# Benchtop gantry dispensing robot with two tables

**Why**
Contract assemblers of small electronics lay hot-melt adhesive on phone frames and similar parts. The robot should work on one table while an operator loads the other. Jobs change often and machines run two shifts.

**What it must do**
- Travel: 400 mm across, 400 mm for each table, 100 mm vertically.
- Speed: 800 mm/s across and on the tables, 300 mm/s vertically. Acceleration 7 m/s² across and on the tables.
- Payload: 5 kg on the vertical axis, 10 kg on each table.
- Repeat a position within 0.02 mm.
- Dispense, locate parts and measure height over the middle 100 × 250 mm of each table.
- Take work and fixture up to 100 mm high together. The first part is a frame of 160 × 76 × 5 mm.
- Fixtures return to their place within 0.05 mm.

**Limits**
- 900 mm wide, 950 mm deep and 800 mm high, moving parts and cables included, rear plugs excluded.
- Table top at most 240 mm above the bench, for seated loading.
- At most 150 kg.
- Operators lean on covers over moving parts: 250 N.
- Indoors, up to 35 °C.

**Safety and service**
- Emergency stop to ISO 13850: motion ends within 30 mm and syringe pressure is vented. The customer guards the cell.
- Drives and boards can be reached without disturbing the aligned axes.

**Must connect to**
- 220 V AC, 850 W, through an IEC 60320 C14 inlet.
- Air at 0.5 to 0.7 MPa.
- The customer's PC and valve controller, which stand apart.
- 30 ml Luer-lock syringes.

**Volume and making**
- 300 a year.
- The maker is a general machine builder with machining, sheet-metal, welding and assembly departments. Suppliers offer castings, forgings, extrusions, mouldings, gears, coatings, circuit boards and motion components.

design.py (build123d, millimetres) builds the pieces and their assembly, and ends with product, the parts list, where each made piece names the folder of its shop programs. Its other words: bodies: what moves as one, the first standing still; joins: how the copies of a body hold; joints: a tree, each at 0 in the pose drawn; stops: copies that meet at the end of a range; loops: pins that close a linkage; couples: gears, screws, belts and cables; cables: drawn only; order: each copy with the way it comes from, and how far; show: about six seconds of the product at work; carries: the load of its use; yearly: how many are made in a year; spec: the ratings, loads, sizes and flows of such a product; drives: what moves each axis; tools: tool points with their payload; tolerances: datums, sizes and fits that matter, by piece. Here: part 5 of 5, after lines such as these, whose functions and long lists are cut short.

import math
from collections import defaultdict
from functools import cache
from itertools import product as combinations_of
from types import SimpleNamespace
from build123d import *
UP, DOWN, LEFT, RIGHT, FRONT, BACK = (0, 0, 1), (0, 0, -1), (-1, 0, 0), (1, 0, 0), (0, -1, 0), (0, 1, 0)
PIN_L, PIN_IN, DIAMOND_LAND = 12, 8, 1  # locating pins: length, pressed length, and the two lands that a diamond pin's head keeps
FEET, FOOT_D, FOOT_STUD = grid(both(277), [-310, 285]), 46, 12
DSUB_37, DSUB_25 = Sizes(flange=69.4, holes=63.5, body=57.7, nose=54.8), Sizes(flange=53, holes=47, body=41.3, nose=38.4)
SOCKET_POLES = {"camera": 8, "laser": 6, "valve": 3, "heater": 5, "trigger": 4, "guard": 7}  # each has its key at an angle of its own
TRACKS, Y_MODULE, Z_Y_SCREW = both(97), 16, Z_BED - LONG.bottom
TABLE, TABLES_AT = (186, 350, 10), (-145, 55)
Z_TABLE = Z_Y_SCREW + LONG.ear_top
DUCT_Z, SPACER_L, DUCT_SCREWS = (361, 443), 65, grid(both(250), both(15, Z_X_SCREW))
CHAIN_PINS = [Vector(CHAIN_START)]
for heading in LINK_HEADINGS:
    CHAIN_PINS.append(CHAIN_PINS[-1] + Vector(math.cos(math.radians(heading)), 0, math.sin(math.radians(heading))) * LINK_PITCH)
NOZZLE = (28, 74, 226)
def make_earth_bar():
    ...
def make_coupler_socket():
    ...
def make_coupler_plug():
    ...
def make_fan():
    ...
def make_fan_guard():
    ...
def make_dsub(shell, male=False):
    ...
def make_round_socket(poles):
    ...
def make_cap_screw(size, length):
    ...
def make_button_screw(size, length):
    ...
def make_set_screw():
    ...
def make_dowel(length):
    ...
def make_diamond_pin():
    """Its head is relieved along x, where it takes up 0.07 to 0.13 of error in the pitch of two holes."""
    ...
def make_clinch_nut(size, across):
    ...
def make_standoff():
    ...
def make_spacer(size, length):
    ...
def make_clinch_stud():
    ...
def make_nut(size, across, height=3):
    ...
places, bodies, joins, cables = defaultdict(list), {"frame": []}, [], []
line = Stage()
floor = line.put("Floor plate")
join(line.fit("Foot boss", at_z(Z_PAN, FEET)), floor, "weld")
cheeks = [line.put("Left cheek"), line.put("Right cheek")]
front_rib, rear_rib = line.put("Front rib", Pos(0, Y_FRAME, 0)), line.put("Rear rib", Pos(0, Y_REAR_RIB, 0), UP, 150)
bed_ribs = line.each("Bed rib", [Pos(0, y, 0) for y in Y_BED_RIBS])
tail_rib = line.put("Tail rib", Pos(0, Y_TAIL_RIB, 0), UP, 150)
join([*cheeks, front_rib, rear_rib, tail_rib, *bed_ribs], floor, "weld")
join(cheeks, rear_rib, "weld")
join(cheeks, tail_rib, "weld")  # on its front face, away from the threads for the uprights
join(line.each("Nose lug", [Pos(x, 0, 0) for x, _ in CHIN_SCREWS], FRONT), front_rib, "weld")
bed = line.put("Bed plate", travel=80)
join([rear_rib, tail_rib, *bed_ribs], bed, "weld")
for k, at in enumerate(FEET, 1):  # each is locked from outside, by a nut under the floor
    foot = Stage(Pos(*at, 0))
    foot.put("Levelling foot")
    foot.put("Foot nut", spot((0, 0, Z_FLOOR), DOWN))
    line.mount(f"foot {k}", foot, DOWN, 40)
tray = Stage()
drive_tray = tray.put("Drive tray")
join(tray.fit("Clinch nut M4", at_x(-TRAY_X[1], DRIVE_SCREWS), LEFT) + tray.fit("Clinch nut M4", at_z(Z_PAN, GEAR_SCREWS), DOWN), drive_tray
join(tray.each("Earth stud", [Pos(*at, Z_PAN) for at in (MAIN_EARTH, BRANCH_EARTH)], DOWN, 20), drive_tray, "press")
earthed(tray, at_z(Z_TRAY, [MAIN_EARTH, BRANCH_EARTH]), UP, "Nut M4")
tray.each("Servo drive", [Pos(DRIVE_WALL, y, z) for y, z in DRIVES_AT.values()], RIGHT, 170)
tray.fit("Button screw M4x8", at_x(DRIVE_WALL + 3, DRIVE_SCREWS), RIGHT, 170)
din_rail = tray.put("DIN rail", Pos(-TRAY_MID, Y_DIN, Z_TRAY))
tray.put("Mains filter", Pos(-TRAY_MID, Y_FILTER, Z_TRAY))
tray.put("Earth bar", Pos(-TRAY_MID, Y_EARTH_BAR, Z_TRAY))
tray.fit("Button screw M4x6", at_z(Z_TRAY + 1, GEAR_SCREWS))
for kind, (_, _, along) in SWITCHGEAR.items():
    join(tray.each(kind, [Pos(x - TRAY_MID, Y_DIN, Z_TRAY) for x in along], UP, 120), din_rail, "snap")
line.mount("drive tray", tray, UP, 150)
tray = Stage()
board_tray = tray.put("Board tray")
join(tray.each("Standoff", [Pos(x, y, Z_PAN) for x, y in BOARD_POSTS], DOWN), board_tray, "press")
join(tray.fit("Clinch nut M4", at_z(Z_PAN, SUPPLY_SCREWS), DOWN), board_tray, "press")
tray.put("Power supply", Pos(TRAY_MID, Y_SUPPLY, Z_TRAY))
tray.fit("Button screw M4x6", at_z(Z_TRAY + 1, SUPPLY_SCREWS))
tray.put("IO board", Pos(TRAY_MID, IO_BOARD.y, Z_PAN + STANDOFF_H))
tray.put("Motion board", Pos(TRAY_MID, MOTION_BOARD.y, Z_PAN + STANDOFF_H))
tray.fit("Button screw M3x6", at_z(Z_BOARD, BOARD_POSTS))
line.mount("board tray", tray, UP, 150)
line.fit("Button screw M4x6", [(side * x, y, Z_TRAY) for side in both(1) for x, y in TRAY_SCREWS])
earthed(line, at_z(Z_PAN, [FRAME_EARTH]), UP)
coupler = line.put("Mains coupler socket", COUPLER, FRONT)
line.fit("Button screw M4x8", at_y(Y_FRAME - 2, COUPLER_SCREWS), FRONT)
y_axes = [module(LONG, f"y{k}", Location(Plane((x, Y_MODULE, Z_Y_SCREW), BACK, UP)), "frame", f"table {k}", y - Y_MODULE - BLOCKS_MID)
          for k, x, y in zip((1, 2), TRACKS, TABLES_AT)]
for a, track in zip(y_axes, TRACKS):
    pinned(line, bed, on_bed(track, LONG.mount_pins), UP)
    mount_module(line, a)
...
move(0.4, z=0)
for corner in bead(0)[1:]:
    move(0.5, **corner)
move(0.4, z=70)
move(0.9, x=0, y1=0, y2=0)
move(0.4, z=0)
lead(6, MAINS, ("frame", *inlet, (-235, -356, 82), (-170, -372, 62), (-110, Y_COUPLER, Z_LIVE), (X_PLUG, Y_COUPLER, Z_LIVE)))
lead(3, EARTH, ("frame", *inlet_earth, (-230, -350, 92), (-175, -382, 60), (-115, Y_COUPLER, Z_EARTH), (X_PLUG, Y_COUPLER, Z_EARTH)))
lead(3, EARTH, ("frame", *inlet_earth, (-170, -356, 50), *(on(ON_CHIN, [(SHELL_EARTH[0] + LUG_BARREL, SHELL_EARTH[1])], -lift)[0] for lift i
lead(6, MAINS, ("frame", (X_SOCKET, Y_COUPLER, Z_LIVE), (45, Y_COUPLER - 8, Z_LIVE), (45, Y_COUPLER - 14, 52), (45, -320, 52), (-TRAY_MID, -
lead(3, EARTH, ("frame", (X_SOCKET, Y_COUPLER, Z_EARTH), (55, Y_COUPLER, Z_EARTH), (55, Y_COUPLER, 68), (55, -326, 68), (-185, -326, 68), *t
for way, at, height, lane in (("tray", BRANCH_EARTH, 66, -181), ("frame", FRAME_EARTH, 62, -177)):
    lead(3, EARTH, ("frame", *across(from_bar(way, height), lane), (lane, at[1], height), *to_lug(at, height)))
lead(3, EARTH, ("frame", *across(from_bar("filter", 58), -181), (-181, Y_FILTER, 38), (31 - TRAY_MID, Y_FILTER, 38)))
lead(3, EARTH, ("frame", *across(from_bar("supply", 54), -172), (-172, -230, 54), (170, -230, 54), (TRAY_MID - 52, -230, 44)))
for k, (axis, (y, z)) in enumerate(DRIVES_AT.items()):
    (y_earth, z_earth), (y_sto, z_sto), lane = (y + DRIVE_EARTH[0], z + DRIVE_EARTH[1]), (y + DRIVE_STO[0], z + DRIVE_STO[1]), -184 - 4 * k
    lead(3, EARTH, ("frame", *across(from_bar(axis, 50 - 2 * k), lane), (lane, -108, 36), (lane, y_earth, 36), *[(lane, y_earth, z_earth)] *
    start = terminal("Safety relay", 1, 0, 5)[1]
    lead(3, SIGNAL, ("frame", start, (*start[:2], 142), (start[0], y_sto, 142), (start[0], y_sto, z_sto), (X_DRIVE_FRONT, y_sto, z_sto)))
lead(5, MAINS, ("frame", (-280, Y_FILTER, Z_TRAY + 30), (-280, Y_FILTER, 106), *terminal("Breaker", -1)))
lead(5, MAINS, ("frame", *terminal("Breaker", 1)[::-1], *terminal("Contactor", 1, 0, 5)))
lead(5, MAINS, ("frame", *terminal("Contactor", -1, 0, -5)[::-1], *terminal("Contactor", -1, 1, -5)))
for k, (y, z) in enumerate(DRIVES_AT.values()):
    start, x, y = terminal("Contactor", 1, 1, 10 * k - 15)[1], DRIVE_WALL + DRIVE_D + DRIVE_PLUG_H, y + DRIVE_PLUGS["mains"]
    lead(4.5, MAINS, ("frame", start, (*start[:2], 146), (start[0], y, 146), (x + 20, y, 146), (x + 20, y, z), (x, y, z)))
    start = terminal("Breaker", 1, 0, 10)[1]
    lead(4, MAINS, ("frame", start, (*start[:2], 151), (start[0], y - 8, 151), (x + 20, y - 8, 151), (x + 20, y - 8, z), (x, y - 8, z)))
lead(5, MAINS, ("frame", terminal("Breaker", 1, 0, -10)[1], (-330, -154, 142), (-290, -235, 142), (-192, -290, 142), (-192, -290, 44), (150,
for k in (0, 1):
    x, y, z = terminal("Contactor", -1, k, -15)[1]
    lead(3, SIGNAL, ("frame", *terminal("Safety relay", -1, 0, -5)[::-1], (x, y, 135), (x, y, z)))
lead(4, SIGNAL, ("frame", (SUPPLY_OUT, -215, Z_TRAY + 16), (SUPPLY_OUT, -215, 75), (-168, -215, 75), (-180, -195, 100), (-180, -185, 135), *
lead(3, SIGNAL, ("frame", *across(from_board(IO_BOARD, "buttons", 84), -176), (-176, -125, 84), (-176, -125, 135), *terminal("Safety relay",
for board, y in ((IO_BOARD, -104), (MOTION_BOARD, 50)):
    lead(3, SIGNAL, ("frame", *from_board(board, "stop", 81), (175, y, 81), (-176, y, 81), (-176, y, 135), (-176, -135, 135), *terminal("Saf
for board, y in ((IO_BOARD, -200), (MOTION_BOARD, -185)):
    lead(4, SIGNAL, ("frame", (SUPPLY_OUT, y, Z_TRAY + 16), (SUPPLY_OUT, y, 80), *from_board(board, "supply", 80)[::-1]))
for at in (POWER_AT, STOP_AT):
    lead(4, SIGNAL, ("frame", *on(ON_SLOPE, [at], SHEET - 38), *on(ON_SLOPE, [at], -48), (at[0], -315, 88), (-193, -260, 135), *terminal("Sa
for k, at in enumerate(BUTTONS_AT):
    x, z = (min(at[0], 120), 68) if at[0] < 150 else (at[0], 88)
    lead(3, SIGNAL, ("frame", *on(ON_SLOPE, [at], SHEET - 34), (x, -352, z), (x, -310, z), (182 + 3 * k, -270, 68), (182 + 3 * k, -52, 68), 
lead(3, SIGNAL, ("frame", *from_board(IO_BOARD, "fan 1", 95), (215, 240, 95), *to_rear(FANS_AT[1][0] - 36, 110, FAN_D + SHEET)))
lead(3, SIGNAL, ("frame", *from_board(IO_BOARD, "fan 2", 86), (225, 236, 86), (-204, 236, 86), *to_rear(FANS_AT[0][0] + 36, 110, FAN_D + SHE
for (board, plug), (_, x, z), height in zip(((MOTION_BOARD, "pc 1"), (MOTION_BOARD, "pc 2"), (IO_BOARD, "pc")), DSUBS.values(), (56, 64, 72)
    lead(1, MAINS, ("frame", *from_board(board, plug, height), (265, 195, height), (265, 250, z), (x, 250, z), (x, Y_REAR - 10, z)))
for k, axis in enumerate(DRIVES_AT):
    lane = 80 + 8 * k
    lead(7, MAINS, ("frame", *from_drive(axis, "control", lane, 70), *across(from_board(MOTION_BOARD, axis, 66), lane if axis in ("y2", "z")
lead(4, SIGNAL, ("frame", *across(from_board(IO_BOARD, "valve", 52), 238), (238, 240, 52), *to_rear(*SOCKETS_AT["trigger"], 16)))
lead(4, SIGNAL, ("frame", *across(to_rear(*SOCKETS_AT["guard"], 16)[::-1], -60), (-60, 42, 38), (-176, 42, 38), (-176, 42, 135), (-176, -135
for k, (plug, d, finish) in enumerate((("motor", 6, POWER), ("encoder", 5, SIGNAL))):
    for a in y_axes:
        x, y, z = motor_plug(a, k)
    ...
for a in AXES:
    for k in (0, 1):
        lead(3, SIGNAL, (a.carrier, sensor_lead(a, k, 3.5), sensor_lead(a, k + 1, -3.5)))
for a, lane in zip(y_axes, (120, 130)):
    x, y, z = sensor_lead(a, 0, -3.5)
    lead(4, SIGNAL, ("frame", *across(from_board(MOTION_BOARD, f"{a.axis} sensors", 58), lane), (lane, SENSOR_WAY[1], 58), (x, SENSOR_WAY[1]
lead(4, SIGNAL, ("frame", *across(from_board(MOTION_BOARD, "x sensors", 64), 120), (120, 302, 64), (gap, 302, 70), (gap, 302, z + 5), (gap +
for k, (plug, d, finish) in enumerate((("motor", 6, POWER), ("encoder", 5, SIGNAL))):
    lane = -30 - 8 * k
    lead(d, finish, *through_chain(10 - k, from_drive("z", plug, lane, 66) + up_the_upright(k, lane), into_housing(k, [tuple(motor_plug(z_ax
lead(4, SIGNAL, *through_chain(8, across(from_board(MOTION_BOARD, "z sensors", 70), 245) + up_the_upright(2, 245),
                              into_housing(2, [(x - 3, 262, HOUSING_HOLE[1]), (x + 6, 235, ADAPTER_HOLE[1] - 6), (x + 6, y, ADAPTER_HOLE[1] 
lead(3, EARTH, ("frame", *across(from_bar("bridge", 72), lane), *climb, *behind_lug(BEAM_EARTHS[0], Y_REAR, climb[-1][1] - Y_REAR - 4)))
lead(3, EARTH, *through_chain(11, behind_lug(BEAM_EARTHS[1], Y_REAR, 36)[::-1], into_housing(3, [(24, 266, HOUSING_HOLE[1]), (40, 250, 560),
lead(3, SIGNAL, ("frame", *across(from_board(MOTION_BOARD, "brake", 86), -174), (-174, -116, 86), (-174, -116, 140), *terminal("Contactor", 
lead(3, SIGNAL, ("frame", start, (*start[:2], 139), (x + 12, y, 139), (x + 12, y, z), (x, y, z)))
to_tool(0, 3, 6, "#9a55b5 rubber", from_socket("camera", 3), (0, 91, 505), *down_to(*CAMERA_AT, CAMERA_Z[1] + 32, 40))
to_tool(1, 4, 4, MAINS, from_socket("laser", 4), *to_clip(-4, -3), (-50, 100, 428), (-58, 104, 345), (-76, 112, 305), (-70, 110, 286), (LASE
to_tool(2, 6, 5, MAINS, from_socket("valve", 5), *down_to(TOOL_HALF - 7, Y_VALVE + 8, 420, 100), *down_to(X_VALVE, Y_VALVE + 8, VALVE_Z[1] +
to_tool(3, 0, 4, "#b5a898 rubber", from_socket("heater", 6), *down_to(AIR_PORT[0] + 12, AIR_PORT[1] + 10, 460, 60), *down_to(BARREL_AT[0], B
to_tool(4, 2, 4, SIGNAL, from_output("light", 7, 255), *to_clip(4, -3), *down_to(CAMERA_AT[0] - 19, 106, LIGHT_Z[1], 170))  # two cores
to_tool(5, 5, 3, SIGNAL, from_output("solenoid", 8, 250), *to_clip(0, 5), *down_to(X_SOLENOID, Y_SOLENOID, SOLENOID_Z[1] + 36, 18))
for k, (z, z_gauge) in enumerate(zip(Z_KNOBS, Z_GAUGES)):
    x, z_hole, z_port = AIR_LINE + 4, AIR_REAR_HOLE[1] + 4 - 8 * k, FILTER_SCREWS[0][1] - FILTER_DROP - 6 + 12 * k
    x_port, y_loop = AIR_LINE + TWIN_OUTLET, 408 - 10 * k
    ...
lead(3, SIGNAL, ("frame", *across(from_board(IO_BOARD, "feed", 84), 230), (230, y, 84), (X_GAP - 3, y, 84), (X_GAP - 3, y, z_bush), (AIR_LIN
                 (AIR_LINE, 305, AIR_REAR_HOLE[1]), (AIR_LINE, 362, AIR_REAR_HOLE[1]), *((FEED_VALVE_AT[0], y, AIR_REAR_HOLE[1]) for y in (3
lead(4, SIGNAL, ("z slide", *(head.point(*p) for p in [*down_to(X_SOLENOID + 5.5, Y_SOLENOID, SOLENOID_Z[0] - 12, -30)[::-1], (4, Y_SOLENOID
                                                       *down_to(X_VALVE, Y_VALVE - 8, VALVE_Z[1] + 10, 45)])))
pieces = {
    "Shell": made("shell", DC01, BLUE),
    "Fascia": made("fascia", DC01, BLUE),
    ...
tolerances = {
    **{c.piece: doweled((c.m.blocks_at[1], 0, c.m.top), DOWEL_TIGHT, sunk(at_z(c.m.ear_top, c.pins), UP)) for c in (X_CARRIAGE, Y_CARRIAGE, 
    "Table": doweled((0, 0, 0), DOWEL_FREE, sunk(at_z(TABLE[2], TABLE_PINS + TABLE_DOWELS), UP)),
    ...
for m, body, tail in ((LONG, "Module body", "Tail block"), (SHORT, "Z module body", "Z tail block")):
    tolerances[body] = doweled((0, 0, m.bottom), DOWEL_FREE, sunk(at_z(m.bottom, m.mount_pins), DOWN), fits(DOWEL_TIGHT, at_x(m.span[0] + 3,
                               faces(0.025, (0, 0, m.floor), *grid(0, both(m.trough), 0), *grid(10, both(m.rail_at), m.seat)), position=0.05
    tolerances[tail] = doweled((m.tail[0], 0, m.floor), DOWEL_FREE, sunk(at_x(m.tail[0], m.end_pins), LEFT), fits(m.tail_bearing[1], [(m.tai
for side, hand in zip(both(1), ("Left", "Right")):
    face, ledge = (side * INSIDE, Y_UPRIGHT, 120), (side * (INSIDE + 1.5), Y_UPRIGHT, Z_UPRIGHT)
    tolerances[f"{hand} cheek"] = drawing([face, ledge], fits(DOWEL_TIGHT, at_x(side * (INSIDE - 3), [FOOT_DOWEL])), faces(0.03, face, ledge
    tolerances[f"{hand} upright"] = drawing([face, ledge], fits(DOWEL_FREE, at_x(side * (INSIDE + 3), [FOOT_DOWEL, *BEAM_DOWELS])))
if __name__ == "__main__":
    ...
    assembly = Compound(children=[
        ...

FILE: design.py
        *[at * make_earth_bar() for at in places["Earth bar"]],  # Earth bar
        *[at * make_coupler_socket() for at in places["Mains coupler socket"]],  # Mains coupler socket
        *[at * make_coupler_plug() for at in places["Mains coupler plug"]],  # Mains coupler plug
        *[at * make_fan() for at in places["Fan"]],  # Fan
        *[at * make_fan_guard() for at in places["Fan filter guard"]],  # Fan filter guard
        *[at * make_dsub(DSUB_37) for at in places["Motion socket"]],  # Motion socket
        *[at * make_dsub(DSUB_37, male=True) for at in places["Motion plug"]],  # Motion plug
        *[at * make_dsub(DSUB_25) for at in places["IO socket"]],  # IO socket
        *[at * make_round_socket(SOCKET_POLES["camera"]) for at in places["Camera socket"]],  # Camera socket
        *[at * make_round_socket(SOCKET_POLES["laser"]) for at in places["Laser socket"]],  # Laser socket
        *[at * make_round_socket(SOCKET_POLES["valve"]) for at in places["Valve socket"]],  # Valve socket

        *[at * make_round_socket(SOCKET_POLES["heater"]) for at in places["Heater socket"]],  # Heater socket
        *[at * make_round_socket(SOCKET_POLES["trigger"]) for at in places["Trigger socket"]],  # Trigger socket
        *[at * make_round_socket(SOCKET_POLES["guard"]) for at in places["Guard socket"]],  # Guard socket
        *[at * make_spacer(4, SPACER_L) for at in places["Duct spacer"]],  # Duct spacer
        *[at * make_cap_screw(3, 8) for at in places["Cap screw M3x8"]],  # Cap screw M3x8
        *[at * make_cap_screw(3, 20) for at in places["Cap screw M3x20"]],  # Cap screw M3x20
        *[at * make_cap_screw(4, 8) for at in places["Cap screw M4x8"]],  # Cap screw M4x8
        *[at * make_cap_screw(4, 10) for at in places["Cap screw M4x10"]],  # Cap screw M4x10
        *[at * make_cap_screw(4, 16) for at in places["Cap screw M4x16"]],  # Cap screw M4x16
        *[at * make_cap_screw(4, 20) for at in places["Cap screw M4x20"]],  # Cap screw M4x20
        *[at * make_cap_screw(4, 30) for at in places["Cap screw M4x30"]],  # Cap screw M4x30
        *[at * make_cap_screw(4, 50) for at in places["Cap screw M4x50"]],  # Cap screw M4x50
        *[at * make_cap_screw(5, 12) for at in places["Cap screw M5x12"]],  # Cap screw M5x12
        *[at * make_cap_screw(5, 16) for at in places["Cap screw M5x16"]],  # Cap screw M5x16
        *[at * make_cap_screw(6, 16) for at in places["Cap screw M6x16"]],  # Cap screw M6x16
        *[at * make_cap_screw(8, 25) for at in places["Cap screw M8x25"]],  # Cap screw M8x25
        *[at * make_button_screw(3, 6) for at in places["Button screw M3x6"]],  # Button screw M3x6
        *[at * make_button_screw(4, 6) for at in places["Button screw M4x6"]],  # Button screw M4x6
        *[at * make_button_screw(4, 8) for at in places["Button screw M4x8"]],  # Button screw M4x8
        *[at * make_set_screw() for at in places["Set screw"]],  # Set screw
        *[at * make_dowel(10) for at in places["Dowel 6x10"]],  # Dowel 6x10
        *[at * make_dowel(PIN_L) for at in places["Dowel 6x12"]],  # Dowel 6x12
        *[at * make_diamond_pin() for at in places["Diamond pin"]],  # Diamond pin
        *[at * make_clinch_nut(3, 6.3) for at in places["Clinch nut M3"]],  # Clinch nut M3
        *[at * make_clinch_nut(4, 7.9) for at in places["Clinch nut M4"]],  # Clinch nut M4
        *[at * make_standoff() for at in places["Standoff"]],  # Standoff
        *[at * make_nut(FOOT_STUD, 18, 6) for at in places["Foot nut"]],  # Foot nut
        *[at * make_clinch_stud() for at in places["Earth stud"]],  # Earth stud
        *[at * make_nut(3, 5.5, 2.4) for at in places["Nut M3"]],  # Nut M3
        *[at * make_nut(4, 7, 3.2) for at in places["Nut M4"]],  # Nut M4
    ])

product = {
    "name": "Benchtop gantry dispensing robot, twin table",
    "yearly": 300,
    "pieces": pieces,
    "bodies": bodies,
    "joins": joins,
    "joints": joints,
    "stops": stops,
    "couples": couples,
    "loops": [{"between": [link_bodies[-1], "x carriage"], "at": list(CHAIN_PINS[-1]), "axis": BACK}],
    "drives": drives,
    "tools": [{"on": "Nozzle block-1", "at": list(head.point(*NOZZLE)), "payload_kg": 5},
              *({"on": a.table, "at": [x, y, Z_TABLE + TABLE[2]], "payload_kg": 10} for a, x, y in zip(y_axes, TRACKS, TABLES_AT))],
    # Rails: 220 V AC, 3.9 A: inlet (6.3 A fuse, switch) - coupler - filter - breaker - two contactors in series - four servo drives;
    #        breaker - 24 V supply, and the drives' control supplies, so that the encoders keep their places through a stop.
    #        Earth, 1.5 mm2: inlet - shell; inlet - coupler - its own stud on the drive tray; a second stud on that tray - earth bar;
    #        bar - frame, filter, 24 V supply, each drive (and by its power cable each motor) and the beam; beam - chain - Z adapter.
    #        24 V DC, 4.5 A from that supply: safety relay and contactor coils 0.4 A, IO board 0.6 A, motion board 0.8 A.
    #        The PC's motion card reaches the motion board through the two 37-pin D-subs, its I/O card the IO board through the 25-pin one.
    # X, Y1, Y2 and Z motors and encoders: each to its own drive (1.6 A, 5.8 A peak) by a power and an encoder cable; each drive to the motion board,
    #        with pulse, direction, encoder A, B and index, servo-on, alarm and its reset.
    # Twelve slot sensors: on the motion board, where each goes to the motion card's home or limit input and to its own drive; a broken lead reads as a limit.
    # Z brake (0.3 A, two cores in the Z power cable): a MOSFET on the motion board that only the Z drive's brake output switches, in series with both contactors' third poles.
    # Feed and cooling solenoids, valve trigger and ring light: MOSFET outputs of the IO board. Fans: its fused 24 V.
    # Five buttons, two pressure switches and the safety relay's signal output: inputs of the IO board.
    # Stop button and the guard's switch, in series in both channels: to the safety relay; one wire of each channel runs unbroken from button to guard socket.
    #        One instant contact opens RUN on the motion board: each drive brakes at peak torque (11 mm from 800 mm/s)
    #        and the card stops. The other takes the 24 V from the feed solenoid, which vents the syringe, and from the valve controller's trigger and its enable for piezo and heater.
    #        After 0.1 s the delayed contacts open both STO channels of each drive and drop the contactors.
    # Double button: green resets the safety relay, red drops it.
    # Camera, laser sensor, piezo valve and heater: through the chain to four round sockets, fed by the PC and the valve controller; the fifth takes trigger and enable out, the sixth the guard's switch.
    "cables": cables,
    "carries": [{"on": [a.table], "newtons": 100} for a in y_axes],
    "tolerances": tolerances,
    "order": line.steps,
    "show": show,
    "spec": {"grams": 136800, "volts": 220, "watts": 850, "size": [None, 841, None]},
}
